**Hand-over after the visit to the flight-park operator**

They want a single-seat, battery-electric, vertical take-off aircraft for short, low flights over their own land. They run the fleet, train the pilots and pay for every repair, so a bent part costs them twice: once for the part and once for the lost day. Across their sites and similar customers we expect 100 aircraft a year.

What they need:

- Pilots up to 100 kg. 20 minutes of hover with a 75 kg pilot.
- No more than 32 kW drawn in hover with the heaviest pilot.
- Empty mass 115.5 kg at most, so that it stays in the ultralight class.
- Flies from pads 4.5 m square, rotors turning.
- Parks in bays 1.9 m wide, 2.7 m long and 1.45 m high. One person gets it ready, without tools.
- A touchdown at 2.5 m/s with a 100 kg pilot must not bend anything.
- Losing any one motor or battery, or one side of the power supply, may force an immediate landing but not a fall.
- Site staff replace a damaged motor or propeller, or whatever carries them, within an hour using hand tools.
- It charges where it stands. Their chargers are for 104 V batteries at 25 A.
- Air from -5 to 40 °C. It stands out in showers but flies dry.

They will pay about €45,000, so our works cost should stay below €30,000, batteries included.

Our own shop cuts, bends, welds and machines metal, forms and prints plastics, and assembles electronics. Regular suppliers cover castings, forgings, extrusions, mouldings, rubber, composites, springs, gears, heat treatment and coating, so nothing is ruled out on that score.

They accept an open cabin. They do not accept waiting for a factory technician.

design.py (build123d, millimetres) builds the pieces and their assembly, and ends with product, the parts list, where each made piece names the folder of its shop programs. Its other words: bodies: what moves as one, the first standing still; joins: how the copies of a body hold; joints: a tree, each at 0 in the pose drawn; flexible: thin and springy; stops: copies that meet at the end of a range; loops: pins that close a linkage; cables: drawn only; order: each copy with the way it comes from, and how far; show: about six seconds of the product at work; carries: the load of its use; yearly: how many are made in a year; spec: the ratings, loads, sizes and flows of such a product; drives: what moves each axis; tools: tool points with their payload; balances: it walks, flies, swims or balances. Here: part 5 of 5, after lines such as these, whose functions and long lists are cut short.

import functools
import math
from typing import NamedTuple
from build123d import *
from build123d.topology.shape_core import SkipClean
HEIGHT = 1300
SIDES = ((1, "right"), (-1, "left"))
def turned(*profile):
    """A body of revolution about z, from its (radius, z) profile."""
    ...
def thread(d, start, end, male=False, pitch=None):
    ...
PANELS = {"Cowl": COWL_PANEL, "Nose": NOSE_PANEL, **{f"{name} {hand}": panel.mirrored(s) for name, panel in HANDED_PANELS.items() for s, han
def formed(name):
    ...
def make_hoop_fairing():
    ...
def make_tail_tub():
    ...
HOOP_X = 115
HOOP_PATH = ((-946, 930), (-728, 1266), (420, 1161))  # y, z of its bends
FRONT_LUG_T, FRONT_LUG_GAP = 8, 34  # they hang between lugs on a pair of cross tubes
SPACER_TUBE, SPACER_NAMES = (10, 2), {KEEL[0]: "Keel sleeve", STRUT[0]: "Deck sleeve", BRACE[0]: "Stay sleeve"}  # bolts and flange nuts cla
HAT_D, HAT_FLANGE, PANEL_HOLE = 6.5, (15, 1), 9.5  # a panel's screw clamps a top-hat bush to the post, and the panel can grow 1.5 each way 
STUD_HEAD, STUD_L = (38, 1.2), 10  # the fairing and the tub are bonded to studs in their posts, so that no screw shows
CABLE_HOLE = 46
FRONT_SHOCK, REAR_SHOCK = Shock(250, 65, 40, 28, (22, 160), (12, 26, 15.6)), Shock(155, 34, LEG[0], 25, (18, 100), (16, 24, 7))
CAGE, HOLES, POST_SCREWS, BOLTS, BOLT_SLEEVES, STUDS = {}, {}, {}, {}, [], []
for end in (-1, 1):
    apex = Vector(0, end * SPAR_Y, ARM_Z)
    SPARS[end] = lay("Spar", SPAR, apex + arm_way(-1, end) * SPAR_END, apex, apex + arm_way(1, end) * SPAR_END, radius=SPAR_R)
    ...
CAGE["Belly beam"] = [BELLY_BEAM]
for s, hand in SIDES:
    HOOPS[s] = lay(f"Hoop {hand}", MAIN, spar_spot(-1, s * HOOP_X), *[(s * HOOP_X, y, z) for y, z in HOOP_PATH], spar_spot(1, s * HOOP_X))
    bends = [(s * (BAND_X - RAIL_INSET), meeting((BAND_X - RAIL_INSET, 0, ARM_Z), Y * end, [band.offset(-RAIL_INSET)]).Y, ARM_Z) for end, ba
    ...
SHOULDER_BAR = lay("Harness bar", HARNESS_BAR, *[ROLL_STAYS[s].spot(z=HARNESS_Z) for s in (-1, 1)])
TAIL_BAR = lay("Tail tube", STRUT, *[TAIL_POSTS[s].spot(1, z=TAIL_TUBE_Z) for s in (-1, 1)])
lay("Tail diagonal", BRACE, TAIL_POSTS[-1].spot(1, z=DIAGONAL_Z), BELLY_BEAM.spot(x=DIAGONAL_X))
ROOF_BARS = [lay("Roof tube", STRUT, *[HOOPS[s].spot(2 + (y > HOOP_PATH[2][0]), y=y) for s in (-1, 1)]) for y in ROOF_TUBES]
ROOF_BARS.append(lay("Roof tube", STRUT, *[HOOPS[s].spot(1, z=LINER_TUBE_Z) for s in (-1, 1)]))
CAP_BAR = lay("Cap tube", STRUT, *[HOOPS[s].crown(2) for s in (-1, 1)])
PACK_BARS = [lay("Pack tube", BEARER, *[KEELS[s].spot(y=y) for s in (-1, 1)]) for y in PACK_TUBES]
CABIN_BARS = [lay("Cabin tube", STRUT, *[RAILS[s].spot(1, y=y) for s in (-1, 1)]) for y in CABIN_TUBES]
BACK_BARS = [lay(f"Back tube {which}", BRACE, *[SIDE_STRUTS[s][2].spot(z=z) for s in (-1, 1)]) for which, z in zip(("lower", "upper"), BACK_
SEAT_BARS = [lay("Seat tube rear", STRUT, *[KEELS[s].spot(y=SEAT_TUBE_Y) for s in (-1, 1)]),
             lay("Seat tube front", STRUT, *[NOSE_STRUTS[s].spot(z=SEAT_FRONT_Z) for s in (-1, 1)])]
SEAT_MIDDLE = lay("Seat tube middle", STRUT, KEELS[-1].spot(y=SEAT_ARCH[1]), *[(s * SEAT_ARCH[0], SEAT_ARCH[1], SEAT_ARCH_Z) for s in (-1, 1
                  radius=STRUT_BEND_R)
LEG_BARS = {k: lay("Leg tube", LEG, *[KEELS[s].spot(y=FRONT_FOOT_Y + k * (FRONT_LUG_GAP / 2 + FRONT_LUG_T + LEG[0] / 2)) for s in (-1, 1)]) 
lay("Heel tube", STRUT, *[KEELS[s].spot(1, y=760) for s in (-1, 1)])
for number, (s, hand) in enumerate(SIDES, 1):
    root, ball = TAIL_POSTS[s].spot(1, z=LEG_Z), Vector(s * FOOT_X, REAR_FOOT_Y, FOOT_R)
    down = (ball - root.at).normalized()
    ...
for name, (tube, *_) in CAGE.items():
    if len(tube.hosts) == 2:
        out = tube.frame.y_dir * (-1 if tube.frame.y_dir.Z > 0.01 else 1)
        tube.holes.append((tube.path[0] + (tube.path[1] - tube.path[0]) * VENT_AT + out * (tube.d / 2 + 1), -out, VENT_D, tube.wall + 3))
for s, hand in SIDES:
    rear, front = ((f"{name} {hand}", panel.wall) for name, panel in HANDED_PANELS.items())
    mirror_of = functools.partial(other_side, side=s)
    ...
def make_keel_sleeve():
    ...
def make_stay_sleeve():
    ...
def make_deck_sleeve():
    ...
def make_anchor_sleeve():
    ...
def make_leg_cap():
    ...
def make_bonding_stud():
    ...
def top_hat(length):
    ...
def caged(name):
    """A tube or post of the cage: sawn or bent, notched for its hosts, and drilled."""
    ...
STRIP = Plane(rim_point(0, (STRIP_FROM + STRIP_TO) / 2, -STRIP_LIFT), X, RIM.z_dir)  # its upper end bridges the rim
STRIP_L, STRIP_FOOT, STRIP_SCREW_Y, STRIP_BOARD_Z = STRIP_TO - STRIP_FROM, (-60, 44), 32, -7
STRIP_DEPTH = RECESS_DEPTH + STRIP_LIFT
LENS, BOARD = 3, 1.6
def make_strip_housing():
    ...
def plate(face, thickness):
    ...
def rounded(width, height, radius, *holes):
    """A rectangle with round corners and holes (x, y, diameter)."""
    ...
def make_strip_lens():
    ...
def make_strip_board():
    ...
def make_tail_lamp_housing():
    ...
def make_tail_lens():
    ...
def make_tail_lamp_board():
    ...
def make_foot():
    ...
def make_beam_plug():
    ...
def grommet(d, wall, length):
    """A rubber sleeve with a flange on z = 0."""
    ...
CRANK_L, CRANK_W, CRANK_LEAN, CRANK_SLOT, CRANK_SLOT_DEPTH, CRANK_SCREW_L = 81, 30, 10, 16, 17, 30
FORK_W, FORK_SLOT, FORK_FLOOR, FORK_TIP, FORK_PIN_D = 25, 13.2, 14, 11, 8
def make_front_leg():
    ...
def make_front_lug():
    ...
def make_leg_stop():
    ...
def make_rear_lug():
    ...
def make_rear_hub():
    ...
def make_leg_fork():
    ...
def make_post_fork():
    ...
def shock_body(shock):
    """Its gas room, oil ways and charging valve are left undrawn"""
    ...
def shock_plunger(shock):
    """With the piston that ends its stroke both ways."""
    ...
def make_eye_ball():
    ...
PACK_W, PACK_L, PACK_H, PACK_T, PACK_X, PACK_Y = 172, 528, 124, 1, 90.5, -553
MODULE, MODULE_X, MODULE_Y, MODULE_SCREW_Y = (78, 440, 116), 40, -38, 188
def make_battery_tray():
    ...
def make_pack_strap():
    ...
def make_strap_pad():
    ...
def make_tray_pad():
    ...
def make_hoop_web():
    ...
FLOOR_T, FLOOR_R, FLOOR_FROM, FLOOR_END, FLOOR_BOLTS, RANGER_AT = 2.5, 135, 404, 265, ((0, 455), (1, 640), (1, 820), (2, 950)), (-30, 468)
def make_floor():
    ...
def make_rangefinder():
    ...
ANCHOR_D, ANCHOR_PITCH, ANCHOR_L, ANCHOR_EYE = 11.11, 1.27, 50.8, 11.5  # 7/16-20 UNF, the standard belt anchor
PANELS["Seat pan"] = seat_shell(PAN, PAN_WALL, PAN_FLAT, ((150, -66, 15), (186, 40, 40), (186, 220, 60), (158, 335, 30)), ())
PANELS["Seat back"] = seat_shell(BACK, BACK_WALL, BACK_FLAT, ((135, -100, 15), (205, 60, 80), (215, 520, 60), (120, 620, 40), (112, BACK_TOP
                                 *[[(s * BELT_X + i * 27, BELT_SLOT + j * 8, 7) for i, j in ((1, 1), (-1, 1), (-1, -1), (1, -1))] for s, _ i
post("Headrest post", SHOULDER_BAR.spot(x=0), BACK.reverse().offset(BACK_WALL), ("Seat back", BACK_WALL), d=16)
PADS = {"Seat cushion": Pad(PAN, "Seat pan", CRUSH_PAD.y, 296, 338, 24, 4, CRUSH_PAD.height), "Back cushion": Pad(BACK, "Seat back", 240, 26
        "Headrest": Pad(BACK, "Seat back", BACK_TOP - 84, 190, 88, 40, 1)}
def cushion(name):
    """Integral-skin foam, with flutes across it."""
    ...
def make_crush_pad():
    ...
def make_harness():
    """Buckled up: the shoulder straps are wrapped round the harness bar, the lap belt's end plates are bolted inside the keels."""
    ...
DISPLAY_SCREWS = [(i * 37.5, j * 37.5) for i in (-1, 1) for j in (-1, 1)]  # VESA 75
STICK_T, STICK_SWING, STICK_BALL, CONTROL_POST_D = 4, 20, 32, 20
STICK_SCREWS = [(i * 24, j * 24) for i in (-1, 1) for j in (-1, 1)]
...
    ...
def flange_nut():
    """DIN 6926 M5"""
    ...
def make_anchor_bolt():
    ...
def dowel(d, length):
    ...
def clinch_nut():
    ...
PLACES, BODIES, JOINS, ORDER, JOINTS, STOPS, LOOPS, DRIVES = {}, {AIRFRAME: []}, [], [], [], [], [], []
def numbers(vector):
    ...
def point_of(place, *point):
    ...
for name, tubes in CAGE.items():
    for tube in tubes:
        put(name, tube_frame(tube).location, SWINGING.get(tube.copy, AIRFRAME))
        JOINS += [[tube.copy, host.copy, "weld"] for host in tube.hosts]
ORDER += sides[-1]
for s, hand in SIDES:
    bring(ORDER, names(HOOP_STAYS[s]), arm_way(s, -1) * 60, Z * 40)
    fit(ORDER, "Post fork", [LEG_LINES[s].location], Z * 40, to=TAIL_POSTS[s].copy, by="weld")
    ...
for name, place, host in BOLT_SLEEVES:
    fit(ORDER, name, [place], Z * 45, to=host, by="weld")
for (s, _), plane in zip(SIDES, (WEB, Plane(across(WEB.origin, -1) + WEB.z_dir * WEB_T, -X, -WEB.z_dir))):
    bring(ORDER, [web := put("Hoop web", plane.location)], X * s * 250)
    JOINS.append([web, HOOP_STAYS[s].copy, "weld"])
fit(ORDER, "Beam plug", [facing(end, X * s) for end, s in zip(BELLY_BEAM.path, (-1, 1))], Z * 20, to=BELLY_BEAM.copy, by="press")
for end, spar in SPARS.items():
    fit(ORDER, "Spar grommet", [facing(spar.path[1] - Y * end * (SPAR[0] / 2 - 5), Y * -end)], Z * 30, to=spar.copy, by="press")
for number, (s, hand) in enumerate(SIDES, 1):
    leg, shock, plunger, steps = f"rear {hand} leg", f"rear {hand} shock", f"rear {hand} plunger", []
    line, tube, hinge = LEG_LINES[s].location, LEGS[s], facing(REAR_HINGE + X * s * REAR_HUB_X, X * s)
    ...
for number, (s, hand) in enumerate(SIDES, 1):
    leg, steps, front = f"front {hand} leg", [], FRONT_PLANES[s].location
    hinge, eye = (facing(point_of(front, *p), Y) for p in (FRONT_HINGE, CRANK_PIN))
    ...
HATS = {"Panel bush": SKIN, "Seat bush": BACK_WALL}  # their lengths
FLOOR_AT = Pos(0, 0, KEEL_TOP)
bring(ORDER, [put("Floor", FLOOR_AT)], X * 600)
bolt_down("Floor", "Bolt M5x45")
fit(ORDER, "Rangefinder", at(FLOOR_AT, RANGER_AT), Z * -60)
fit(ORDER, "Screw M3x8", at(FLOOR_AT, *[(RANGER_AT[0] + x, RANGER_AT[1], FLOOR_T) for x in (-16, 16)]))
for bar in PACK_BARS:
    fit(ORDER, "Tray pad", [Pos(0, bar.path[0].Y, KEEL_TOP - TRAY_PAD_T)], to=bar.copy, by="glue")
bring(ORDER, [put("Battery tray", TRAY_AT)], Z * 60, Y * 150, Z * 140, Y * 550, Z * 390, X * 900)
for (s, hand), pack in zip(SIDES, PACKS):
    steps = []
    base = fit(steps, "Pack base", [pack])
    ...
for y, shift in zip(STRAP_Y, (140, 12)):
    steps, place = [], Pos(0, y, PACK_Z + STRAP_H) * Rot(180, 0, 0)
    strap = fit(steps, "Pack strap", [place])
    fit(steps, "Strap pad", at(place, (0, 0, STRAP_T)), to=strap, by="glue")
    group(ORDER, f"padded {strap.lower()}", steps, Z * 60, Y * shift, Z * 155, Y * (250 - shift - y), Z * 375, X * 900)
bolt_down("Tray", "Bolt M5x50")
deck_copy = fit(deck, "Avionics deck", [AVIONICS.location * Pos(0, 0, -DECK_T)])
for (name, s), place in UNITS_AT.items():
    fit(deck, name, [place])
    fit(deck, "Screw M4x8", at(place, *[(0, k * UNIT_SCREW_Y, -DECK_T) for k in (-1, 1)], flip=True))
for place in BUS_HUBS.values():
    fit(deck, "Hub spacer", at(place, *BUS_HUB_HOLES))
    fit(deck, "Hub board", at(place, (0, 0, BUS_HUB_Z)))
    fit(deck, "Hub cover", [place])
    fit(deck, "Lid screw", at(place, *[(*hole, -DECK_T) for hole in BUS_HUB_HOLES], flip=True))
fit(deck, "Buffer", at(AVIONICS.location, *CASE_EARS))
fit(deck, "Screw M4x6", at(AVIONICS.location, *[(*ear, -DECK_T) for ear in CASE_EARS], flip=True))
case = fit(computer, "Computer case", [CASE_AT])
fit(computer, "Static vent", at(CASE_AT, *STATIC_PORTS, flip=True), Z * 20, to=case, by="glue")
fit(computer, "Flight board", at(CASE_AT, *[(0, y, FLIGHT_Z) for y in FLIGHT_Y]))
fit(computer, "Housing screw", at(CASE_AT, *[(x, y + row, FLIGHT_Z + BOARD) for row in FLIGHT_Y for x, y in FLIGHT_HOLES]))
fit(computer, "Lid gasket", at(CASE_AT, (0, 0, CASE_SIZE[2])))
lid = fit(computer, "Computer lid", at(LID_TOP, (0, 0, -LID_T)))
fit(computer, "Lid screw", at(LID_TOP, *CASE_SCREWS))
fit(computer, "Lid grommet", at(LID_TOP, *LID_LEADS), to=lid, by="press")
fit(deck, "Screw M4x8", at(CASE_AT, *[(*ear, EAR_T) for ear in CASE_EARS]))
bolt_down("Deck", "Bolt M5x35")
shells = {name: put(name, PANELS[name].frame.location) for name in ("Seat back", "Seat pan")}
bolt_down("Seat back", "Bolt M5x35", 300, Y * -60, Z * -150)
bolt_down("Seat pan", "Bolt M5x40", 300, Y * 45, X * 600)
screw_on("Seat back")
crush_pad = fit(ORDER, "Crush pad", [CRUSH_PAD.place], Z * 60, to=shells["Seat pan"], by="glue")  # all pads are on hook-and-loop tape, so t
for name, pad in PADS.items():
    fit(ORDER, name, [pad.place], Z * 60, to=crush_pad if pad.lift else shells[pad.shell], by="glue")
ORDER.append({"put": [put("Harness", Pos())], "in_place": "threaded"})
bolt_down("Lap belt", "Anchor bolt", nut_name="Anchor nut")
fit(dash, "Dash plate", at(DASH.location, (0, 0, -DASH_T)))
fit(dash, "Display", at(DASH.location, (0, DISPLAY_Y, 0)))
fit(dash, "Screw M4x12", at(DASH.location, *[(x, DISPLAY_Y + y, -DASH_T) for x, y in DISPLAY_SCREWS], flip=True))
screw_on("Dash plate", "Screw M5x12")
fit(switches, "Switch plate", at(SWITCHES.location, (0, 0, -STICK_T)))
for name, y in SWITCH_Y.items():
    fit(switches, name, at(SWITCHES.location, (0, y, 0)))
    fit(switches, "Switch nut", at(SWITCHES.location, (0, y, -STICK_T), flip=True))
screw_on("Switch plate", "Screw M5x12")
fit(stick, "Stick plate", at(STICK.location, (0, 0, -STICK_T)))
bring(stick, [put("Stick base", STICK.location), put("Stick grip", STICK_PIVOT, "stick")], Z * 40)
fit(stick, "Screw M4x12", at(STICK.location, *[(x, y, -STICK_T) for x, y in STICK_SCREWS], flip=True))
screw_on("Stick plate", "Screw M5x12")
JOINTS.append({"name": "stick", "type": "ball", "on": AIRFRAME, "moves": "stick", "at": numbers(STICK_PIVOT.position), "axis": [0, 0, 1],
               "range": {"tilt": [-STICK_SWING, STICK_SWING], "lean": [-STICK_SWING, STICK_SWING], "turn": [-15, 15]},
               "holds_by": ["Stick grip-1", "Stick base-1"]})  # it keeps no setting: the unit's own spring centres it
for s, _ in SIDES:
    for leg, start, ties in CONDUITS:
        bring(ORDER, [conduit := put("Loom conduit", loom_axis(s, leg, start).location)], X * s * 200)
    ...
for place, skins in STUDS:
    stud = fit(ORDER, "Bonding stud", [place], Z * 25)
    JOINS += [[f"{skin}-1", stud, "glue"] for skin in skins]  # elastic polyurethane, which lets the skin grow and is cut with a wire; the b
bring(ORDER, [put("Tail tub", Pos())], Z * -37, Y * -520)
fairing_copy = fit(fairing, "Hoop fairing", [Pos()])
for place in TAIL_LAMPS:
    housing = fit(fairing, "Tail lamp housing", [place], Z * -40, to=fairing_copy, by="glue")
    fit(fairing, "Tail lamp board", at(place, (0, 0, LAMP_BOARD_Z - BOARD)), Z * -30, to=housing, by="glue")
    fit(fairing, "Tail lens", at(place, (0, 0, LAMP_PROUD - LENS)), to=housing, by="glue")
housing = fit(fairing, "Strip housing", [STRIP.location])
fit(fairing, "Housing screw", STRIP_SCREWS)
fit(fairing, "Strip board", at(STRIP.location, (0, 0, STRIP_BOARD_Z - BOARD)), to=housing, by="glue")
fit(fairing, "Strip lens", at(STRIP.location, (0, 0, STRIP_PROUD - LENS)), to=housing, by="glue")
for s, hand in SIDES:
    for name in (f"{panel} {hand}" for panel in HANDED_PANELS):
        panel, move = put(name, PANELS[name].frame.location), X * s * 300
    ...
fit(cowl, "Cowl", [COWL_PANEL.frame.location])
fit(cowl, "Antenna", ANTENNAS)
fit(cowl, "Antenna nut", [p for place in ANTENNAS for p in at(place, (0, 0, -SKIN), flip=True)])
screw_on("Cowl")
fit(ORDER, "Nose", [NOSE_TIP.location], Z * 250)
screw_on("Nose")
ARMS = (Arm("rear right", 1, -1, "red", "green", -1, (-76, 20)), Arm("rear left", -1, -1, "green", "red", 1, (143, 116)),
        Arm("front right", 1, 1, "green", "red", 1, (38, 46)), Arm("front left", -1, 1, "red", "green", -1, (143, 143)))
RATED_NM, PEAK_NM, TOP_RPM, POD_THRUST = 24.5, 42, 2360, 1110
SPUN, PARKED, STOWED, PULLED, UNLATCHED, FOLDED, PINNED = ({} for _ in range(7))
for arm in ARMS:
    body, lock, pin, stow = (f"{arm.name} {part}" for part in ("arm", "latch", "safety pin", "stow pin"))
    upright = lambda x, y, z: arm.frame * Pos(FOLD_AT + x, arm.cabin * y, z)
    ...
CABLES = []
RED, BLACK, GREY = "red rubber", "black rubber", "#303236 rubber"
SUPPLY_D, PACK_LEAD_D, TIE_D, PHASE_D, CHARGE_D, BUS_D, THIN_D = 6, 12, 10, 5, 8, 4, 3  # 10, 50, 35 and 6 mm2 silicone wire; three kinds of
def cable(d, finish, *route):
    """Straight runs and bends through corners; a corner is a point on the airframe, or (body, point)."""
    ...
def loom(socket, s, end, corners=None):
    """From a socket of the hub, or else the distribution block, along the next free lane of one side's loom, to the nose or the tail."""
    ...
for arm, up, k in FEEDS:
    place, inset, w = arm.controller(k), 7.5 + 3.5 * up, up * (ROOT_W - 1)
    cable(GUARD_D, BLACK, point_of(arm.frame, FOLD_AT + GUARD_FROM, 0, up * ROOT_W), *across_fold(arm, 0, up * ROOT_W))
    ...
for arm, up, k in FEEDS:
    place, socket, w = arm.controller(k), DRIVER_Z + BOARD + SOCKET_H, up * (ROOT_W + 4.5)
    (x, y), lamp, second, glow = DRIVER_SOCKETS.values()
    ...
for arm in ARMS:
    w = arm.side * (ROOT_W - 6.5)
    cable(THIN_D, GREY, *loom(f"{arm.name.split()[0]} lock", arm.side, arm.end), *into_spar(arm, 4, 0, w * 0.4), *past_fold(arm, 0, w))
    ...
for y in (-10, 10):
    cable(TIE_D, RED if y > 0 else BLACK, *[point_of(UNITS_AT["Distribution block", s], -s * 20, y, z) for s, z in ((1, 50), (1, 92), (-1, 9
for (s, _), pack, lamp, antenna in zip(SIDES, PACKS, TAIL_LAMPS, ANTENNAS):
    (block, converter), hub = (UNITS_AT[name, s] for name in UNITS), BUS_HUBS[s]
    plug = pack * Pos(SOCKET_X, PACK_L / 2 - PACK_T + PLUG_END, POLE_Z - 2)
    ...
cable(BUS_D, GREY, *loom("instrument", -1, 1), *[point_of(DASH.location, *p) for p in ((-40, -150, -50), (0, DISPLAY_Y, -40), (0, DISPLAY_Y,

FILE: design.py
cable(THIN_D, GREY, *loom("instrument", 1, 1, 5), (296, 305, 540), (276, 340, 330), (230, 350, 235), (172, 385, 216), (165, 440, 214), point_of(FLOOR_AT, *RANGER_AT, 18), point_of(FLOOR_AT, *RANGER_AT, 0))
cable(THIN_D, GREY, *loom("strip lamp", 1, -1, 1), (HOOP_X - 20, -940, 740), (HOOP_X - 20, *HOOP_PATH[0]), (HOOP_X - 20, -835, 1100),
      *[point_of(STRIP.location, 0, 0, z) for z in (-STRIP_DEPTH - 62, STRIP_BOARD_Z - BOARD)])


# ================================================================ pieces that share a builder
def make_spar():
    return caged("Spar")


def make_belly_beam():
    return caged("Belly beam")


def make_hoop_right():
    return caged("Hoop right")


def make_waist_rail():
    return caged("Waist rail")


def make_keel_right():
    return caged("Keel right")


def make_tail_post_right():
    return caged("Tail post right")


def make_side_strut():
    return caged("Side strut")


def make_nose_strut_right():
    return caged("Nose strut right")


def make_roll_stay_right():
    return caged("Roll stay right")


def make_hoop_stay_right():
    return caged("Hoop stay right")


def make_hoop_left():
    return caged("Hoop left")


def make_keel_left():
    return caged("Keel left")


def make_tail_post_left():
    return caged("Tail post left")


def make_nose_strut_left():
    return caged("Nose strut left")


def make_roll_stay_left():
    return caged("Roll stay left")


def make_hoop_stay_left():
    return caged("Hoop stay left")


def make_tail_tube():
    return caged("Tail tube")


def make_tail_diagonal():
    return caged("Tail diagonal")


def make_roof_tube():
    return caged("Roof tube")


def make_pack_tube():
    return caged("Pack tube")


def make_cabin_tube():
    return caged("Cabin tube")


def make_back_tube_lower():
    return caged("Back tube lower")


def make_back_tube_upper():
    return caged("Back tube upper")


def make_seat_tube_rear():
    return caged("Seat tube rear")


def make_seat_tube_front():
    return caged("Seat tube front")


def make_leg_tube():
    return caged("Leg tube")


def make_heel_tube():
    return caged("Heel tube")


def make_rear_leg():
    return caged("Rear leg")


def make_rear_brace_right():
    return caged("Rear brace right")


def make_rear_brace_left():
    return caged("Rear brace left")


def make_band_post():
    return caged("Band post")


def make_sill_post():
    return caged("Sill post")


def make_flank_post():
    return caged("Flank post")


def make_hip_post():
    return caged("Hip post")


def make_bow_post():
    return caged("Bow post")


def make_shoulder_post():
    return caged("Shoulder post")


def make_seam_post():
    return caged("Seam post")


def make_sail_post():
    return caged("Sail post")


def make_liner_post():
    return caged("Liner post")


def make_fascia_post():
    return caged("Fascia post")


def make_cowl_post():
    return caged("Cowl post")


def make_nose_post():
    return caged("Nose post")


def make_dash_post():
    return caged("Dash post")


def make_stick_post():
    return caged("Stick post")


def make_console_tube_right():
    return caged("Console tube right")


def make_console_tube_left():
    return caged("Console tube left")


def make_harness_bar():
    return caged("Harness bar")


def make_cowl_post_rear():
    return caged("Cowl post rear")


def make_headrest_post():
    return caged("Headrest post")


def make_sill_rail_right():
    return caged("Sill rail right")


def make_sill_rail_left():
    return caged("Sill rail left")


def make_sill_stanchion():
    return caged("Sill stanchion")


def make_cap_tube():
    return caged("Cap tube")


def make_seat_tube_middle():
    return caged("Seat tube middle")


def make_cowl():
    return formed("Cowl")


def make_nose():
    return formed("Nose")


def make_rear_side_right():
    return formed("Rear side right")


def make_rear_side_left():
    return formed("Rear side left")


def make_front_side_right():
    return formed("Front side right")


def make_front_side_left():
    return formed("Front side left")


def make_seat_pan():
    return formed("Seat pan")


def make_seat_back():
    return formed("Seat back")


def make_seat_cushion():
    return cushion("Seat cushion")


def make_back_cushion():
    return cushion("Back cushion")


def make_headrest():
    return cushion("Headrest")


def make_blade_anticlockwise():
    return blade(1)


def make_blade_clockwise():
    return blade(-1)


def copies(name, piece):
    return [place * piece for place in PLACES[name]]


if __name__ == "__main__":
    assembly = Compound(children=[
        *copies("Spar", make_spar()),  # Spar
        *copies("Belly beam", make_belly_beam()),  # Belly beam
        *copies("Hoop right", make_hoop_right()),  # Hoop right
        *copies("Waist rail", make_waist_rail()),  # Waist rail
        *copies("Keel right", make_keel_right()),  # Keel right
        *copies("Tail post right", make_tail_post_right()),  # Tail post right
        *copies("Side strut", make_side_strut()),  # Side strut
        *copies("Nose strut right", make_nose_strut_right()),  # Nose strut right
        *copies("Roll stay right", make_roll_stay_right()),  # Roll stay right
        *copies("Hoop stay right", make_hoop_stay_right()),  # Hoop stay right
        *copies("Hoop left", make_hoop_left()),  # Hoop left
        *copies("Keel left", make_keel_left()),  # Keel left
        *copies("Tail post left", make_tail_post_left()),  # Tail post left
        *copies("Nose strut left", make_nose_strut_left()),  # Nose strut left
        *copies("Roll stay left", make_roll_stay_left()),  # Roll stay left
        *copies("Hoop stay left", make_hoop_stay_left()),  # Hoop stay left
        *copies("Tail tube", make_tail_tube()),  # Tail tube
        *copies("Tail diagonal", make_tail_diagonal()),  # Tail diagonal
        *copies("Roof tube", make_roof_tube()),  # Roof tube
        *copies("Pack tube", make_pack_tube()),  # Pack tube
        *copies("Cabin tube", make_cabin_tube()),  # Cabin tube
        *copies("Back tube lower", make_back_tube_lower()),  # Back tube lower
        *copies("Back tube upper", make_back_tube_upper()),  # Back tube upper
        *copies("Seat tube rear", make_seat_tube_rear()),  # Seat tube rear
        *copies("Seat tube front", make_seat_tube_front()),  # Seat tube front
        *copies("Leg tube", make_leg_tube()),  # Leg tube
        *copies("Heel tube", make_heel_tube()),  # Heel tube
        *copies("Rear leg", make_rear_leg()),  # Rear leg
        *copies("Front leg", make_front_leg()),  # Front leg
        *copies("Rear brace right", make_rear_brace_right()),  # Rear brace right
        *copies("Rear brace left", make_rear_brace_left()),  # Rear brace left
        *copies("Band post", make_band_post()),  # Band post
        *copies("Sill post", make_sill_post()),  # Sill post
        *copies("Flank post", make_flank_post()),  # Flank post
        *copies("Hip post", make_hip_post()),  # Hip post
        *copies("Bow post", make_bow_post()),  # Bow post
        *copies("Shoulder post", make_shoulder_post()),  # Shoulder post
        *copies("Seam post", make_seam_post()),  # Seam post
        *copies("Sail post", make_sail_post()),  # Sail post
        *copies("Liner post", make_liner_post()),  # Liner post
        *copies("Fascia post", make_fascia_post()),  # Fascia post
        *copies("Cowl post", make_cowl_post()),  # Cowl post
        *copies("Nose post", make_nose_post()),  # Nose post
        *copies("Dash post", make_dash_post()),  # Dash post
        *copies("Stick post", make_stick_post()),  # Stick post
        *copies("Console tube right", make_console_tube_right()),  # Console tube right
        *copies("Console tube left", make_console_tube_left()),  # Console tube left
        *copies("Harness bar", make_harness_bar()),  # Harness bar
        *copies("Cowl post rear", make_cowl_post_rear()),  # Cowl post rear
        *copies("Headrest post", make_headrest_post()),  # Headrest post
        *copies("Sill rail right", make_sill_rail_right()),  # Sill rail right
        *copies("Sill rail left", make_sill_rail_left()),  # Sill rail left
        *copies("Sill stanchion", make_sill_stanchion()),  # Sill stanchion
        *copies("Cap tube", make_cap_tube()),  # Cap tube
        *copies("Seat tube middle", make_seat_tube_middle()),  # Seat tube middle
        *copies("Leg cap", make_leg_cap()),  # Leg cap
        *copies("Anchor sleeve", make_anchor_sleeve()),  # Anchor sleeve
        *copies("Keel sleeve", make_keel_sleeve()),  # Keel sleeve
        *copies("Stay sleeve", make_stay_sleeve()),  # Stay sleeve
        *copies("Deck sleeve", make_deck_sleeve()),  # Deck sleeve
        *copies("Foot", make_foot()),  # Foot
        *copies("Post fork", make_post_fork()),  # Post fork
        *copies("Leg fork", make_leg_fork()),  # Leg fork
        *copies("Rear lug", make_rear_lug()),  # Rear lug
        *copies("Rear hub", make_rear_hub()),  # Rear hub
        *copies("Front lug", make_front_lug()),  # Front lug
        *copies("Leg stop", make_leg_stop()),  # Leg stop
        *copies("Rear shock body", shock_body(REAR_SHOCK)),  # Rear shock body
        *copies("Rear shock plunger", shock_plunger(REAR_SHOCK)),  # Rear shock plunger
        *copies("Eye ball", make_eye_ball()),  # Eye ball
        *copies("Front shock body", shock_body(FRONT_SHOCK)),  # Front shock body
        *copies("Front shock plunger", shock_plunger(FRONT_SHOCK)),  # Front shock plunger
        *copies("Fork screw", shoulder_screw(FORK_PIN_D, FORK_W)),  # Fork screw
        *copies("Leg screw", shoulder_screw(HINGE_D, FRONT_LUG_GAP + 2 * FRONT_LUG_T)),  # Leg screw
        *copies("Crank screw", shoulder_screw(HINGE_D, CRANK_SCREW_L)),  # Crank screw
        *copies("Beam plug", make_beam_plug()),  # Beam plug
        *copies("Spar grommet", grommet(CABLE_HOLE, 1.5, 16)),  # Spar grommet
        *copies("Floor", make_floor()),  # Floor
        *copies("Bolt M5x45", button_screw(5, 45)),  # Bolt M5x45
        *copies("Flange nut M5", flange_nut()),  # Flange nut M5
        *copies("Rangefinder", make_rangefinder()),  # Rangefinder
        *copies("Screw M3x8", button_screw(3, 8)),  # Screw M3x8
        *copies("Hoop web", make_hoop_web()),  # Hoop web
        *copies("Tray pad", make_tray_pad()),  # Tray pad
        *copies("Battery tray", make_battery_tray()),  # Battery tray
        *copies("Pack base", make_pack_base()),  # Pack base
        *copies("Clinch nut", clinch_nut()),  # Clinch nut
        *copies("Standoff", ring(3, STANDOFF_HOLE, MONITOR_Z)),  # Standoff
        *copies("Stud", turned((0, 0), (2, 0), (2, 12), (0, 12))),  # Stud
        *copies("Monitor board", make_monitor_board()),  # Monitor board
        *copies("Precharger", wall_unit(PRECHARGER[2])),  # Precharger
        *copies("Charge relay", wall_unit(RELAY_H)),  # Charge relay
        *copies("Vent membrane", plate(rounded(*MEMBRANE[:2], 6), MEMBRANE[2])),  # Vent membrane
        *copies("Contactor", make_contactor()),  # Contactor
        *copies("Lock nut M4", lock_nut(4)),  # Lock nut M4
        *copies("Pack socket", make_pack_socket()),  # Pack socket
        *copies("Screw M4x12", button_screw(4, 12)),  # Screw M4x12
        *copies("Cell module", make_cell_module()),  # Cell module
        *copies("Fuse", make_fuse()),  # Fuse
        *copies("Plus link", make_plus_link()),  # Plus link
        *copies("Minus link", make_minus_link()),  # Minus link
        *copies("Screw M6x12", button_screw(6, 12)),  # Screw M6x12
        *copies("Cell pad", make_cell_pad()),  # Cell pad
        *copies("Pack cover", make_pack_cover()),  # Pack cover
        *copies("Screw M4x6", button_screw(4, 6)),  # Screw M4x6
        *copies("Pack plug", make_pack_plug()),  # Pack plug
        *copies("Pack strap", make_pack_strap()),  # Pack strap
        *copies("Strap pad", make_strap_pad()),  # Strap pad
        *copies("Bolt M5x50", button_screw(5, 50)),  # Bolt M5x50
        *copies("Avionics deck", make_avionics_deck()),  # Avionics deck
        *copies("Distribution block", make_distribution_block()),  # Distribution block
        *copies("Screw M4x8", button_screw(4, 8)),  # Screw M4x8
        *copies("Converter", make_converter()),  # Converter
        *copies("Hub spacer", ring(*BOARD_SPACER[:2], BUS_HUB_Z)),  # Hub spacer
        *copies("Hub board", make_hub_board()),  # Hub board
        *copies("Hub cover", make_hub_cover()),  # Hub cover
        *copies("Buffer", make_buffer()),  # Buffer
        *copies("Lid gasket", make_lid_gasket()),  # Lid gasket
        *copies("Lid grommet", grommet(LID_HOLE, 3.6, LID_T + 2)),  # Lid grommet
        *copies("Computer case", make_computer_case()),  # Computer case
        *copies("Flight board", make_flight_board()),  # Flight board
        *copies("Housing screw", tapping_screw(9.5)),  # Housing screw
        *copies("Computer lid", make_computer_lid()),  # Computer lid
        *copies("Static vent", make_static_vent()),  # Static vent
        *copies("Lid screw", tapping_screw(13)),  # Lid screw
        *copies("Bolt M5x35", button_screw(5, 35)),  # Bolt M5x35
        *copies("Bolt M5x40", button_screw(5, 40)),  # Bolt M5x40
        *copies("Seat back", make_seat_back()),  # Seat back
        *copies("Seat pan", make_seat_pan()),  # Seat pan
        *copies("Crush pad", make_crush_pad()),  # Crush pad
        *copies("Seat cushion", make_seat_cushion()),  # Seat cushion
        *copies("Back cushion", make_back_cushion()),  # Back cushion
        *copies("Headrest", make_headrest()),  # Headrest
        *copies("Harness", make_harness()),  # Harness
        *copies("Anchor bolt", make_anchor_bolt()),  # Anchor bolt
        *copies("Anchor nut", nut(ANCHOR_D, 15.9, 8, 3.5)),  # Anchor nut
        *copies("Loom conduit", ring(CONDUIT_BORE, 2 * LOOM_R, CONDUIT_L)),  # Loom conduit
        *copies("Switch plate", make_switch_plate()),  # Switch plate
        *copies("Loom tie", make_loom_tie()),  # Loom tie
        *copies("Dash plate", make_dash_plate()),  # Dash plate
        *copies("Display", make_display()),  # Display
        *copies("Key switch", make_key_switch()),  # Key switch
        *copies("Switch nut", make_switch_nut()),  # Switch nut
        *copies("Stop button", make_stop_button()),  # Stop button
        *copies("Screw M5x12", button_screw(5, 12)),  # Screw M5x12
        *copies("Stick plate", make_stick_plate()),  # Stick plate
        *copies("Stick base", make_stick_base()),  # Stick base
        *copies("Stick grip", make_stick_grip()),  # Stick grip
        *copies("Screw M5x16", button_screw(5, 16)),  # Screw M5x16
        *copies("Bonding stud", make_bonding_stud()),  # Bonding stud
        *copies("Tail tub", make_tail_tub()),  # Tail tub
        *copies("Hoop fairing", make_hoop_fairing()),  # Hoop fairing

        *copies("Tail lamp housing", make_tail_lamp_housing()),  # Tail lamp housing
        *copies("Tail lamp board", make_tail_lamp_board()),  # Tail lamp board
        *copies("Tail lens", make_tail_lens()),  # Tail lens
        *copies("Panel screw", button_screw(5, 12)),  # Panel screw
        *copies("Panel bush", top_hat(HATS["Panel bush"])),  # Panel bush
        *copies("Seat bush", top_hat(HATS["Seat bush"])),  # Seat bush
        *copies("Strip housing", make_strip_housing()),  # Strip housing
        *copies("Strip board", make_strip_board()),  # Strip board
        *copies("Strip lens", make_strip_lens()),  # Strip lens
        *copies("Rear side right", make_rear_side_right()),  # Rear side right
        *copies("Charge inlet", make_charge_inlet()),  # Charge inlet
        *copies("Front side right", make_front_side_right()),  # Front side right
        *copies("Rear side left", make_rear_side_left()),  # Rear side left
        *copies("Front side left", make_front_side_left()),  # Front side left
        *copies("Cowl", make_cowl()),  # Cowl
        *copies("Antenna", make_antenna()),  # Antenna
        *copies("Antenna nut", nut(12, 18, 6)),  # Antenna nut
        *copies("Nose", make_nose()),  # Nose
        *copies("Inner hinge", make_inner_hinge()),  # Inner hinge
        *copies("Cross screw", cap_screw(6, 90)),  # Cross screw
        *copies("Lock nut M6", lock_nut(6)),  # Lock nut M6
        *copies("Hinge seal", make_hinge_seal()),  # Hinge seal
        *copies("Arm tube", make_arm_tube()),  # Arm tube
        *copies("Lamp collar", make_lamp_collar()),  # Lamp collar
        *copies("Arm lamp board red", make_arm_lamp_board()),  # Arm lamp board red
        *copies("Arm lens red", make_arm_lens()),  # Arm lens red
        *copies("Collar screw", cap_screw(3, 12)),  # Collar screw
        *copies("Lock nut M3", lock_nut(3)),  # Lock nut M3
        *copies("Pod cage", make_pod_cage()),  # Pod cage
        *copies("Neck", make_neck()),  # Neck
        *copies("Neck plug", make_neck_plug()),  # Neck plug
        *copies("Pod lamp holder", make_pod_lamp_holder()),  # Pod lamp holder
        *copies("Pod lens red", make_pod_lens()),  # Pod lens red
        *copies("Pod lens green", make_pod_lens()),  # Pod lens green
        *copies("Saddle", make_saddle()),  # Saddle
        *copies("Lead grommet", grommet(LEAD_HOLE, 1, 16)),  # Lead grommet
        *copies("Heat sink", make_heat_sink()),  # Heat sink
        *copies("Thermal pad", make_thermal_pad()),  # Thermal pad
        *copies("Power board", make_power_board()),  # Power board
        *copies("Board stacker", make_board_stacker()),  # Board stacker
        *copies("Board spacer", ring(*BOARD_SPACER)),  # Board spacer
        *copies("Screw M3x16", button_screw(3, 16)),  # Screw M3x16
        *copies("Driver board", make_driver_board()),  # Driver board
        *copies("Gasket", make_gasket()),  # Gasket
        *copies("Sink screw", cap_screw(4, 35)),  # Sink screw
        *copies("Motor base", make_motor_base()),  # Motor base
        *copies("Phase socket", make_phase_socket()),  # Phase socket
        *copies("Phase plug", make_phase_plug()),  # Phase plug
        *copies("Bearing outer ring", make_outer_ring()),  # Bearing outer ring
        *copies("Bearing inner ring", make_inner_ring()),  # Bearing inner ring
        *copies("Bearing spacer", make_bearing_spacer()),  # Bearing spacer
        *copies("Stator pin", dowel(*STATOR_PIN)),  # Stator pin
        *copies("Stator", make_stator()),  # Stator
        *copies("Winding", make_winding()),  # Winding
        *copies("Bell", make_bell()),  # Bell
        *copies("Magnet ring", make_magnet_ring()),  # Magnet ring
        *copies("Shaft", make_shaft()),  # Shaft
        *copies("Bell spacer", make_bell_spacer()),  # Bell spacer
        *copies("Retainer", make_retainer()),  # Retainer
        *copies("Retainer screw", cap_screw(RETAINER_SCREW, 20)),  # Retainer screw
        *copies("Outer hinge", make_outer_hinge()),  # Outer hinge
        *copies("Root bulkhead", make_root_bulkhead()),  # Root bulkhead
        *copies("Root socket", make_root_socket()),  # Root socket
        *copies("Root plug", make_root_plug()),  # Root plug
        *copies("Lock sensor", make_lock_sensor()),  # Lock sensor
        *copies("Sensor nut", nut(8, 13, 4)),  # Sensor nut
        *copies("Hinge bush", make_hinge_bush()),  # Hinge bush
        *copies("Catch pin", dowel(CATCH_D, 2 * KNUCKLE)),  # Catch pin
        *copies("Hinge screw", shoulder_screw(HINGE_D, 2 * KNUCKLE)),  # Hinge screw
        *copies("Lock nut M10", lock_nut(10)),  # Lock nut M10
        *copies("Latch right", make_latch_right()),  # Latch right
        *copies("Latch left", make_latch_left()),  # Latch left
        *copies("Pivot screw", shoulder_screw(CATCH_D, 2 * RIB_TOP)),  # Pivot screw
        *copies("Lock nut M8", lock_nut(8)),  # Lock nut M8
        *copies("Safety pin", make_safety_pin()),  # Safety pin
        *copies("Plunger body", make_plunger_body()),  # Plunger body
        *copies("Stow pin", make_stow_pin()),  # Stow pin
        *copies("Hub", make_hub()),  # Hub
        *copies("Hub screw", cap_screw(6, 16)),  # Hub screw
        *copies("Thrust washer", ring(PIVOT_D + 0.2, *THRUST_WASHER)),  # Thrust washer
        *copies("Blade clockwise", make_blade_clockwise()),  # Blade clockwise
        *copies("Root bush", make_root_bush()),  # Root bush
        *copies("Hub plate", make_hub_plate()),  # Hub plate
        *copies("Blade screw", shoulder_screw(PIVOT_D, PIVOT_L)),  # Blade screw
        *copies("Blade anticlockwise", make_blade_anticlockwise()),  # Blade anticlockwise
        *copies("Arm lamp board green", make_arm_lamp_board()),  # Arm lamp board green
        *copies("Arm lens green", make_arm_lens()),  # Arm lens green
    ])

ALLOY, STRONG, SHEET = "aluminium 6061-T6", "aluminium 7075-T6", "aluminium 5052-H32"
GLOSS, SATIN, ANODISED, NYLON, SILVER = "#0c0c0e paint", "#18191b paint", "#202124 anodised", "#161618 plastic", "aluminium"


def made(material, finish, *pieces, folder=None):
    return {name: {"folder": folder or name.lower().replace(" ", "_"), "material": material, "finish": finish} for name in pieces}


def unit(name, grams, finish="black plastic", material="ABS", threads=None):
    return {"bought": name, "grams": grams, "finish": finish, "material": material, **({"threads": threads} if threads else {})}


def shoulder_unit(d, length, grams):
    size, threaded = SHOULDER[d][:2]
    return unit(f"ISO7379 shoulder screw {d}x{length} M{size}", grams, "steel", "alloy steel 42CrMo4", [thread(size, (0, 0, -length), (0, 0, -length - threaded), male=True)])


DECK_THREADS = [thread(4, (0, k * UNIT_SCREW_Y, 0), (0, k * UNIT_SCREW_Y, 9)) for k in (-1, 1)]
WALL_THREADS = [thread(3, (s * PRECHARGER_SCREW_X, 0, 0), (s * PRECHARGER_SCREW_X, 0, 9)) for s, _ in SIDES]
SWITCH_THREAD = [thread(22, (0, 0, 0), (0, 0, -12), male=True, pitch=1)]
STICK_NAME, STATOR_NAME = "two-channel three-axis Hall joystick with centring spring and thumb wheel, two CAN leads, 12 V", "frameless outrunner motor stator 134x27, 36 slots, wound, 104 V 24.5 Nm 26.5 rpm/V"
PLUNGER_NAME, BEARING_NAME = "spring index plunger M8, pin 5, stroke 5, stainless", "sealed deep groove ball bearing 6005-2RS C3, 25x47x12"
FRONT_SHOCK_NAME = f"oleo-pneumatic shock strut {FRONT_SHOCK.length}x{FRONT_SHOCK.stroke}, gas spring 3600 N, progression 3, oil damping 3 kN s/m, bushed eyes"
REAR_SHOCK_NAME = f"oleo-pneumatic shock strut {REAR_SHOCK.length}x{REAR_SHOCK.stroke}, gas spring 1300 N, progression 3, oil damping 1.2 kN s/m, ball eyes"
ROOT_POLES = "150 V, two poles 125 A and 12 small pins"

product = {
    "name": "Rictor X4 single-seat eVTOL",
    "yearly": 100,
    "pieces": {
        **made(ALLOY, SATIN, *CAGE, *SPACER_NAMES.values(), "Anchor sleeve", "Leg cap", "Hoop web", "Arm tube"),
        **made(ALLOY, SATIN, "Post fork", "Leg fork", "Rear lug", "Rear hub", "Front lug", "Leg stop"),
        **made("ABS", GLOSS, *PANELS, "Hoop fairing", "Tail tub"),
        **made("ABS", NYLON, "Lamp collar"),
        **made("PA12", NYLON, "Strip housing", "Tail lamp housing", "Pod lamp holder", "Hub cover", "Computer case", "Computer lid"),
        **made("acrylic", "#ff2a1e plastic", "Strip lens", "Tail lens"),
        **made("acrylic", "#ff2a1e plastic", "Arm lens red", folder="arm_lens"),
        **made("acrylic", "#22f06a plastic", "Arm lens green", folder="arm_lens"),
        **made("acrylic", "#ff2a1e plastic", "Pod lens red", folder="pod_lens"),
        **made("acrylic", "#22f06a plastic", "Pod lens green", folder="pod_lens"),
        **made("silicone", "#8a8d94 rubber", "Thermal pad"),
        **made("FR4", "green", "Strip board", "Tail lamp board", "Arm lamp board red", "Arm lamp board green", "Driver board", "Power board", "Hub board", "Flight board", "Monitor board"),
        **made("rubber EPDM", "black rubber", "Foot", "Gasket", "Lid gasket", "Tray pad", "Neck plug"),
        **made("foam", "#1c1c1e plastic", *PADS, "Crush pad", "Cell pad", "Strap pad"),
        **made(SHEET, ANODISED, "Battery tray", "Pack strap", "Pack base", "Pack cover", "Avionics deck", "Root bulkhead"),
        **made("copper", "copper", "Plus link", "Minus link"),
        **made(STRONG, ANODISED, "Inner hinge", "Outer hinge", "Latch right", "Latch left", "Front leg"),
        **made(ALLOY, ANODISED, "Neck", "Pod cage", "Saddle", "Floor", "Dash plate", "Stick plate", "Switch plate"),
        **made(ALLOY, "#45474c anodised", "Heat sink"),
        **made(ALLOY, SILVER, "Motor base", "Bell"),
        **made(STRONG, SILVER, "Hub", "Hub plate", "Bearing spacer", "Bell spacer"),
        **made("stainless steel 420", "stainless steel", "Shaft", "Retainer"),  # bar 1.4021 +QT800, turned as sold
        "Stator": unit(STATOR_NAME, 955, "steel", "electrical steel M270-35A"),
        "Winding": unit(STATOR_NAME, 520, "copper", "copper"),
        "Magnet ring": unit("frameless outrunner motor rotor 145x28, 42 magnets in a steel yoke", 395, "steel", "mild steel S235"),
        "Bearing outer ring": unit(BEARING_NAME, 48, "steel", "bearing steel 100Cr6"),
        "Bearing inner ring": unit(BEARING_NAME, 32, "steel", "bearing steel 100Cr6"),
        "Blade anticlockwise": unit("carbon folding propeller blade 63x22 CCW", 290, GLOSS, "carbon fibre"),
        "Blade clockwise": unit("carbon folding propeller blade 63x22 CW", 290, GLOSS, "carbon fibre"),
        "Board stacker": unit(f"board stacker 1x{STACKER_PINS}, pitch 2.54, 8 high, surface mount", 2, material="PA6-GF30"),
        "Board spacer": unit("aluminium spacer 3.2x6x8", 0.5, SILVER, ALLOY),
        "Cell module": unit("semi-solid lithium cell module 14S 51.8 V 46 Ah with finned cooling plates, CAN cell monitor, balancer and thermistors", 8000, NYLON,
                            threads=[thread(6, (k * POLE_X, POLE_Y - MODULE_Y, POLE_Z - PACK_T), (k * POLE_X, POLE_Y - MODULE_Y, POLE_Z - PACK_T - 13)) for k in (-1, 1)]
                            + [thread(6, (0, k * MODULE_SCREW_Y, 0), (0, k * MODULE_SCREW_Y, 13)) for k in (-1, 1)]),
        "Fuse": unit("bolt-down fuse 500 A 150 V DC", 50, "white plastic", "copper"),
        "Contactor": unit("sealed DC contactor 500 A 150 V, coil 12 V 2 W", 430,
                          threads=[thread(6, (k * POLE_PITCH / 2, 0, POLE_Z - PACK_T), (k * POLE_PITCH / 2, 0, POLE_Z - PACK_T - 13)) for k in (-1, 1)]),
        "Precharger": unit("precharge module 150 V with coil output and a fused 5 A auxiliary outlet", 30, threads=WALL_THREADS),
        "Charge relay": unit("sealed DC relay 150 V 40 A with a 40 A fuse, coil 12 V 1.5 W", 55, threads=WALL_THREADS),
        "Vent membrane": unit("self-adhesive vent and burst membrane 104x52, ePTFE on a polyester fleece", 2, material="PET"),
        "Static vent": unit("self-adhesive pressure vent membrane 13, ePTFE, IP67", 0.1, "white plastic", "PET"),
        "Charge inlet": unit("capped charging socket 22 mm, 150 V 40 A with CAN and 12 V pins", 30, threads=SWITCH_THREAD),
        "Pack socket": unit("keyed battery socket 500 A, 2 poles, a 40 A charging pole and 12 small pins", 90, "orange plastic", "PBT-GF30",
                            [thread(6, (k * POLE_PITCH / 2, -SOCKET_TAB, 2), (k * POLE_PITCH / 2, -SOCKET_TAB, -6)) for k in (-1, 1)]),
        "Pack plug": unit("keyed latching battery plug 500 A, 2 poles, a 40 A charging pole and 12 small pins", 110, "orange plastic", "PBT-GF30"),
        "Distribution block": unit("covered two-pole distribution block 500 A 150 V, four keyed sockets fused 125 A and a tie outlet fused 250 A", 400, "orange plastic", threads=DECK_THREADS),
        "Converter": unit("isolated DC converter 72-144 V to 12 V 10 A with enable input", 170, SILVER, ALLOY, DECK_THREADS),
        "Hub spacer": unit(f"aluminium spacer 3.2x6x{BUS_HUB_Z}", 0.2, SILVER, ALLOY),
        "Display": unit("7 inch flight display 12 V 6 W, VESA 75", 330, threads=[thread(4, (x, y, 0), (x, y, 10)) for x, y in DISPLAY_SCREWS]),
        "Key switch": unit("key switch 22 mm, two poles, 12 V 3 A", 45, "steel", threads=SWITCH_THREAD),
        "Stop button": unit("guarded emergency stop button 22 mm, two NC contacts, 12 V 3 A", 45, "red plastic", threads=SWITCH_THREAD),
        "Switch nut": unit("panel nut M22x1", 8, "steel", "brass C360", [thread(22, (0, 0, 0), (0, 0, 4), pitch=1)]),
        "Stick base": unit(STICK_NAME, 190, threads=[thread(4, (x, y, 0), (x, y, 10)) for x, y in STICK_SCREWS]),
        "Stick grip": unit(STICK_NAME, 110),
        "Antenna": unit("satellite receiver with antenna and compass, CAN, 12 V 1 W", 45, threads=[thread(12, (0, 0, 0), (0, 0, -14), male=True)]),
        "Rangefinder": unit("laser rangefinder 40 m, CAN, 12 V 1 W", 50, threads=[thread(3, (x, 0, 0), (x, 0, -9)) for x in (-16, 16)]),
        "Lock sensor": unit("inductive sensor M8x1x30, factor 1, range 2 mm, 12 V", 9, "steel", "stainless steel 304", [thread(8, (0, 0, 0), (0, 0, -SENSOR_L), male=True, pitch=1)]),
        "Harness": unit("four-point webbing harness with rotary buckle, wrap-around shoulder straps and 7/16 inch lap end plates", 750, "#26262a plastic", "fabric"),
        "Anchor bolt": unit("seat belt anchor bolt 7/16-20 UNF x 2, grade 8, zinc flake", 48, "zinc steel", "alloy steel 42CrMo4", [thread(ANCHOR_D, (0, 0, -22), (0, 0, -ANCHOR_L), True, ANCHOR_PITCH)]),
        "Anchor nut": unit("nylon insert lock nut 7/16-20 UNF", 10, "zinc steel", "bolt steel 23MnB4", [thread(ANCHOR_D, (0, 0, 0), (0, 0, 11.5), pitch=ANCHOR_PITCH)]),
        "Flange nut M5": unit("DIN6926 flange lock nut M5", 2, "zinc steel", "bolt steel 23MnB4", [thread(5, (0, 0, 0), (0, 0, 7.1))]),
        "Plunger body": unit(PLUNGER_NAME, 4, "stainless steel", "stainless steel 303", [thread(PLUNGER_THREAD, (0, 0, 0), (0, 0, -TOE_T), male=True)]),
        "Safety pin": unit(PLUNGER_NAME, 5, material="stainless steel 303"),
        "Stow pin": unit("ball-lock pin 8x60 with lanyard", 34, "stainless steel", "stainless steel 304"),
        "Loom conduit": unit(f"slit corrugated conduit NW36, {CONDUIT_L} long", 50, material="PA6"),
        "Buffer": unit("rubber buffer 15x15, two M4 female threads", 6, "black rubber", "rubber NR", [thread(4, (0, 0, 0), (0, 0, 6)), thread(4, (0, 0, BUFFER[1]), (0, 0, BUFFER[1] - 6))]),
        **{name: unit(f"stainless top-hat bush 5.2x{HAT_D}x{length:g}, flange {HAT_FLANGE[0]}", 1.5, "blackened steel", "stainless steel 304") for name, length in HATS.items()},
        "Bonding stud": unit(f"stainless bonding stud M5x{STUD_L}, perforated head {STUD_HEAD[0]}", 10, "stainless steel", "stainless steel 304", [thread(5, (0, 0, 0), (0, 0, -STUD_L), male=True)]),
        "Catch pin": unit("ISO8734 hardened stainless dowel pin 10x60, blackened", 37, "blackened steel", "stainless steel 420"),
        "Loom tie": {**unit("double-loop cable tie 5x1.2", 2, material="PA6"), "flexible": True},
        "Hinge bush": unit("flanged plain bush 12x14x15", 6, "bronze", "phosphor bronze"),
        "Thrust washer": unit("PTFE-faced bronze thrust washer 10x35x1.5", 10, "blackened steel", "phosphor bronze"),
        "Root bush": unit("plain bush 10x14x16, phosphor bronze", 10, "bronze", "phosphor bronze"),
        "Beam plug": unit("rubber tube plug 40x2", 7, "black rubber", "rubber EPDM"),
        "Spar grommet": unit(f"sleeve grommet {CABLE_HOLE}x1.5x16", 4, "black rubber", "rubber EPDM"),
        "Lead grommet": unit(f"sleeve grommet {LEAD_HOLE}x1x16", 1, "black rubber", "silicone"),
        "Lid grommet": unit(f"split sealing grommet {LID_HOLE} for a {THIN_D} mm lead", 0.5, "black rubber", "silicone"),
        "Phase socket": unit("insulated bullet socket 6 mm, 150 V 120 A, press-in", 5, material="PA6-GF30"),
        "Phase plug": unit("insulated bullet plug 6 mm, 150 V 120 A, colour coded", 6, "red plastic", "PA6-GF30"),
        "Root socket": unit(f"keyed panel socket M22x1, {ROOT_POLES}", 35, material="PA6-GF30",
                            threads=[thread(22, (0, 0, z), (0, 0, z + run), male=True, pitch=1) for z, run in ((0, -12), (ROOT_FLANGE, ROOT_NOSE))]),
        "Root plug": unit(f"keyed plug with a coupling sleeve M22x1, {ROOT_POLES}", 35, material="PA6-GF30", threads=[thread(22, (0, 0, 0), (0, 0, ROOT_NOSE), pitch=1)]),
        "Hinge screw": {**shoulder_unit(HINGE_D, 2 * KNUCKLE, 76), "finish": "blackened steel"},
        "Leg screw": {**shoulder_unit(HINGE_D, FRONT_LUG_GAP + 2 * FRONT_LUG_T, 67), "finish": "blackened steel"},
        "Crank screw": {**shoulder_unit(HINGE_D, CRANK_SCREW_L, 49), "finish": "blackened steel"},
        "Fork screw": {**shoulder_unit(FORK_PIN_D, FORK_W, 17), "finish": "blackened steel"},
        "Front shock body": unit(FRONT_SHOCK_NAME, 480, ANODISED, STRONG),
        "Front shock plunger": unit(FRONT_SHOCK_NAME, 320, ANODISED, STRONG),
        "Rear shock body": unit(REAR_SHOCK_NAME, 150, ANODISED, STRONG),
        "Rear shock plunger": unit(REAR_SHOCK_NAME, 90, ANODISED, STRONG),
        "Eye ball": unit(REAR_SHOCK_NAME, 10, "stainless steel", "stainless steel 420"),
        "Pivot screw": {**shoulder_unit(CATCH_D, 2 * RIB_TOP, 64), "finish": "blackened steel"},
        "Blade screw": shoulder_unit(PIVOT_D, PIVOT_L, 36),
        # The screws' black is a zinc-flake coat against the weather, not a bare oxide
        **{name: {"bought": size} for name, size in {
            **{f"Screw {size}": f"ISO7380 {size}" for size in ("M3x8", "M3x16", "M4x6", "M4x8", "M4x12", "M5x12", "M5x16", "M6x12")},
            **{f"Lock nut M{d}": f"ISO10511 M{d}" for d in (3, 4, 6, 8, 10)},
            **{f"Bolt M5x{length}": f"ISO7380 M5x{length}" for length in (35, 40, 45, 50)},
            "Stator pin": "ISO2338 4x8", "Hinge seal": "ORING 67.5x2.5", "Sensor nut": "ISO4035 M8x1",
            "Cross screw": "ISO4762 M6x90", "Collar screw": "ISO4762 M3x12", "Sink screw": "ISO4762 M4x35", "Retainer screw": "ISO4762 M10x20", "Hub screw": "ISO4762 M6x16",
            "Housing screw": "TAPPING 2.9x9.5", "Lid screw": "TAPPING 2.9x13", "Antenna nut": "ISO4035 M12",
            "Clinch nut": "CLINCH M4", "Standoff": "STANDOFF M3x8", "Stud": "STUD M4x12"}.items()},
        "Panel screw": {"bought": "ISO7380 M5x12", "finish": "blackened steel"},
    },
    "bodies": BODIES,
    "joins": JOINS,
    "joints": JOINTS,
    "stops": STOPS,
    "loops": LOOPS,
    "drives": DRIVES,
    "balances": True,
    "tools": [{"on": "Seat cushion-1", "at": numbers(point_of(PADS["Seat cushion"].place, 0, 0, PADS["Seat cushion"].height)), "payload_kg": 100}],
    "carries": [{"on": ["Seat cushion-1"], "newtons": 980}],

    # Rail A, 104 V, 155 A in hover and 470 A at most: right pack (two 14S modules, 46 Ah), 500 A fuse, contactor, plug, 50 mm2 pair, right distribution block.
    # Rail B: the same from the left pack. Each block has four 125 A outlets. Neither pole touches the cage.
    # Tie: a 35 mm2 pair, fused 250 A at both ends, joins the blocks, so either pack alone hovers all eight motors (310 A, half of it through the tie).
    #   A short in one block clears the tie; the four rotors that are left give 2760 N against a weight of 2260 N, and hover on 350 A.
    # Rails A12 and B12, 12 V 10 A: pack ahead of the contactor, 5 A fuse in the precharger, two small pins of the plug, converter, and through diodes to both hubs.
    #   Each hub board bridges three CAN buses (front motors, rear motors, cabin) and has a resettable fuse on each lead. It feeds all three flight boards, which vote.
    # Motors, sensorless and without brake, 39 A in hover and 117 A at most: upper four on block A, lower four on block B.
    #   A 10 mm2 pair reaches each power board by its own root plug; three 6 mm2 phase leads with bullet plugs reach its winding.
    #   Each driver board has two four-core leads (12 V, CAN) of its own, one from each hub by that rail's root plug, and a 630 mA fuse and a diode on each.
    #   Nothing joins the two boards of an arm. Both ports and the supply are isolated from the 104 V side on the board, which feeds an arm lamp and a pod lamp through a fuse.
    # Stick: one channel on each hub. Lock sensors, tail lamps and antennas: each on its side's hub. Strip lamp and rangefinder: right hub. Display: left hub.
    # Each module reports its cells and thermistors to its pack's monitor board. The board feeds the precharger, which fills the link capacitors and then the contactor's coil.
    # Charging, 25 A through parts rated 40 A: inlet, pack plug, charge relay with its fuse, cells; the contactor stays open and the inlet is dead in flight.
    #   The charger's 12 V and CAN reach the monitor board by the same lead. They run it with the key off, and hold the contactor's coil off.
    # Key switch: one pole through each hub to that converter's enable input. The hubs latch it, and the flight boards release the latch only on the ground.
    # Stop button, guarded: one pole in each pack's coil supply, so it opens both contactors and cuts all eight drives.
    "cables": CABLES,
    "order": ORDER,
    "show": [
        {"light": True, "seconds": 0.4},
        {"move": {**{name: angle / 2 for name, angle in SPUN.items()}, "stick.tilt": STICK_SWING * 0.75}, "seconds": 1.3, "steady": True},
        {"move": {**SPUN, "stick.tilt": 0}, "seconds": 1.3, "steady": True},
        {"move": {**{name: SPUN[name] + angle - 360 * (SPUN[name] < 0) for name, angle in PARKED.items()}, **PULLED}, "seconds": 0.8},
        {"move": {**STOWED, **UNLATCHED}, "seconds": 1},
        {"move": FOLDED, "seconds": 1.4},
        {"move": PINNED, "seconds": 0.4},
    ],
    # Hover takes 32 kW with a pilot of 100 kg. With the usual 75 kg it takes 27 kW, and the forced landing at 15% of the packs' 9.5 kWh comes after 18 minutes.
    "spec": {"grams": 115500, "size": [None, None, HEIGHT], "volts": 104, "watts": 32000, "run_hours": 0.33,
             "loads": [{"on": "Pod cage-1", "newtons": POD_THRUST, "way": [0, 0, 1], "at": numbers(ARMS[0].motor(1).position)}]},  # full thrust of one pod
}
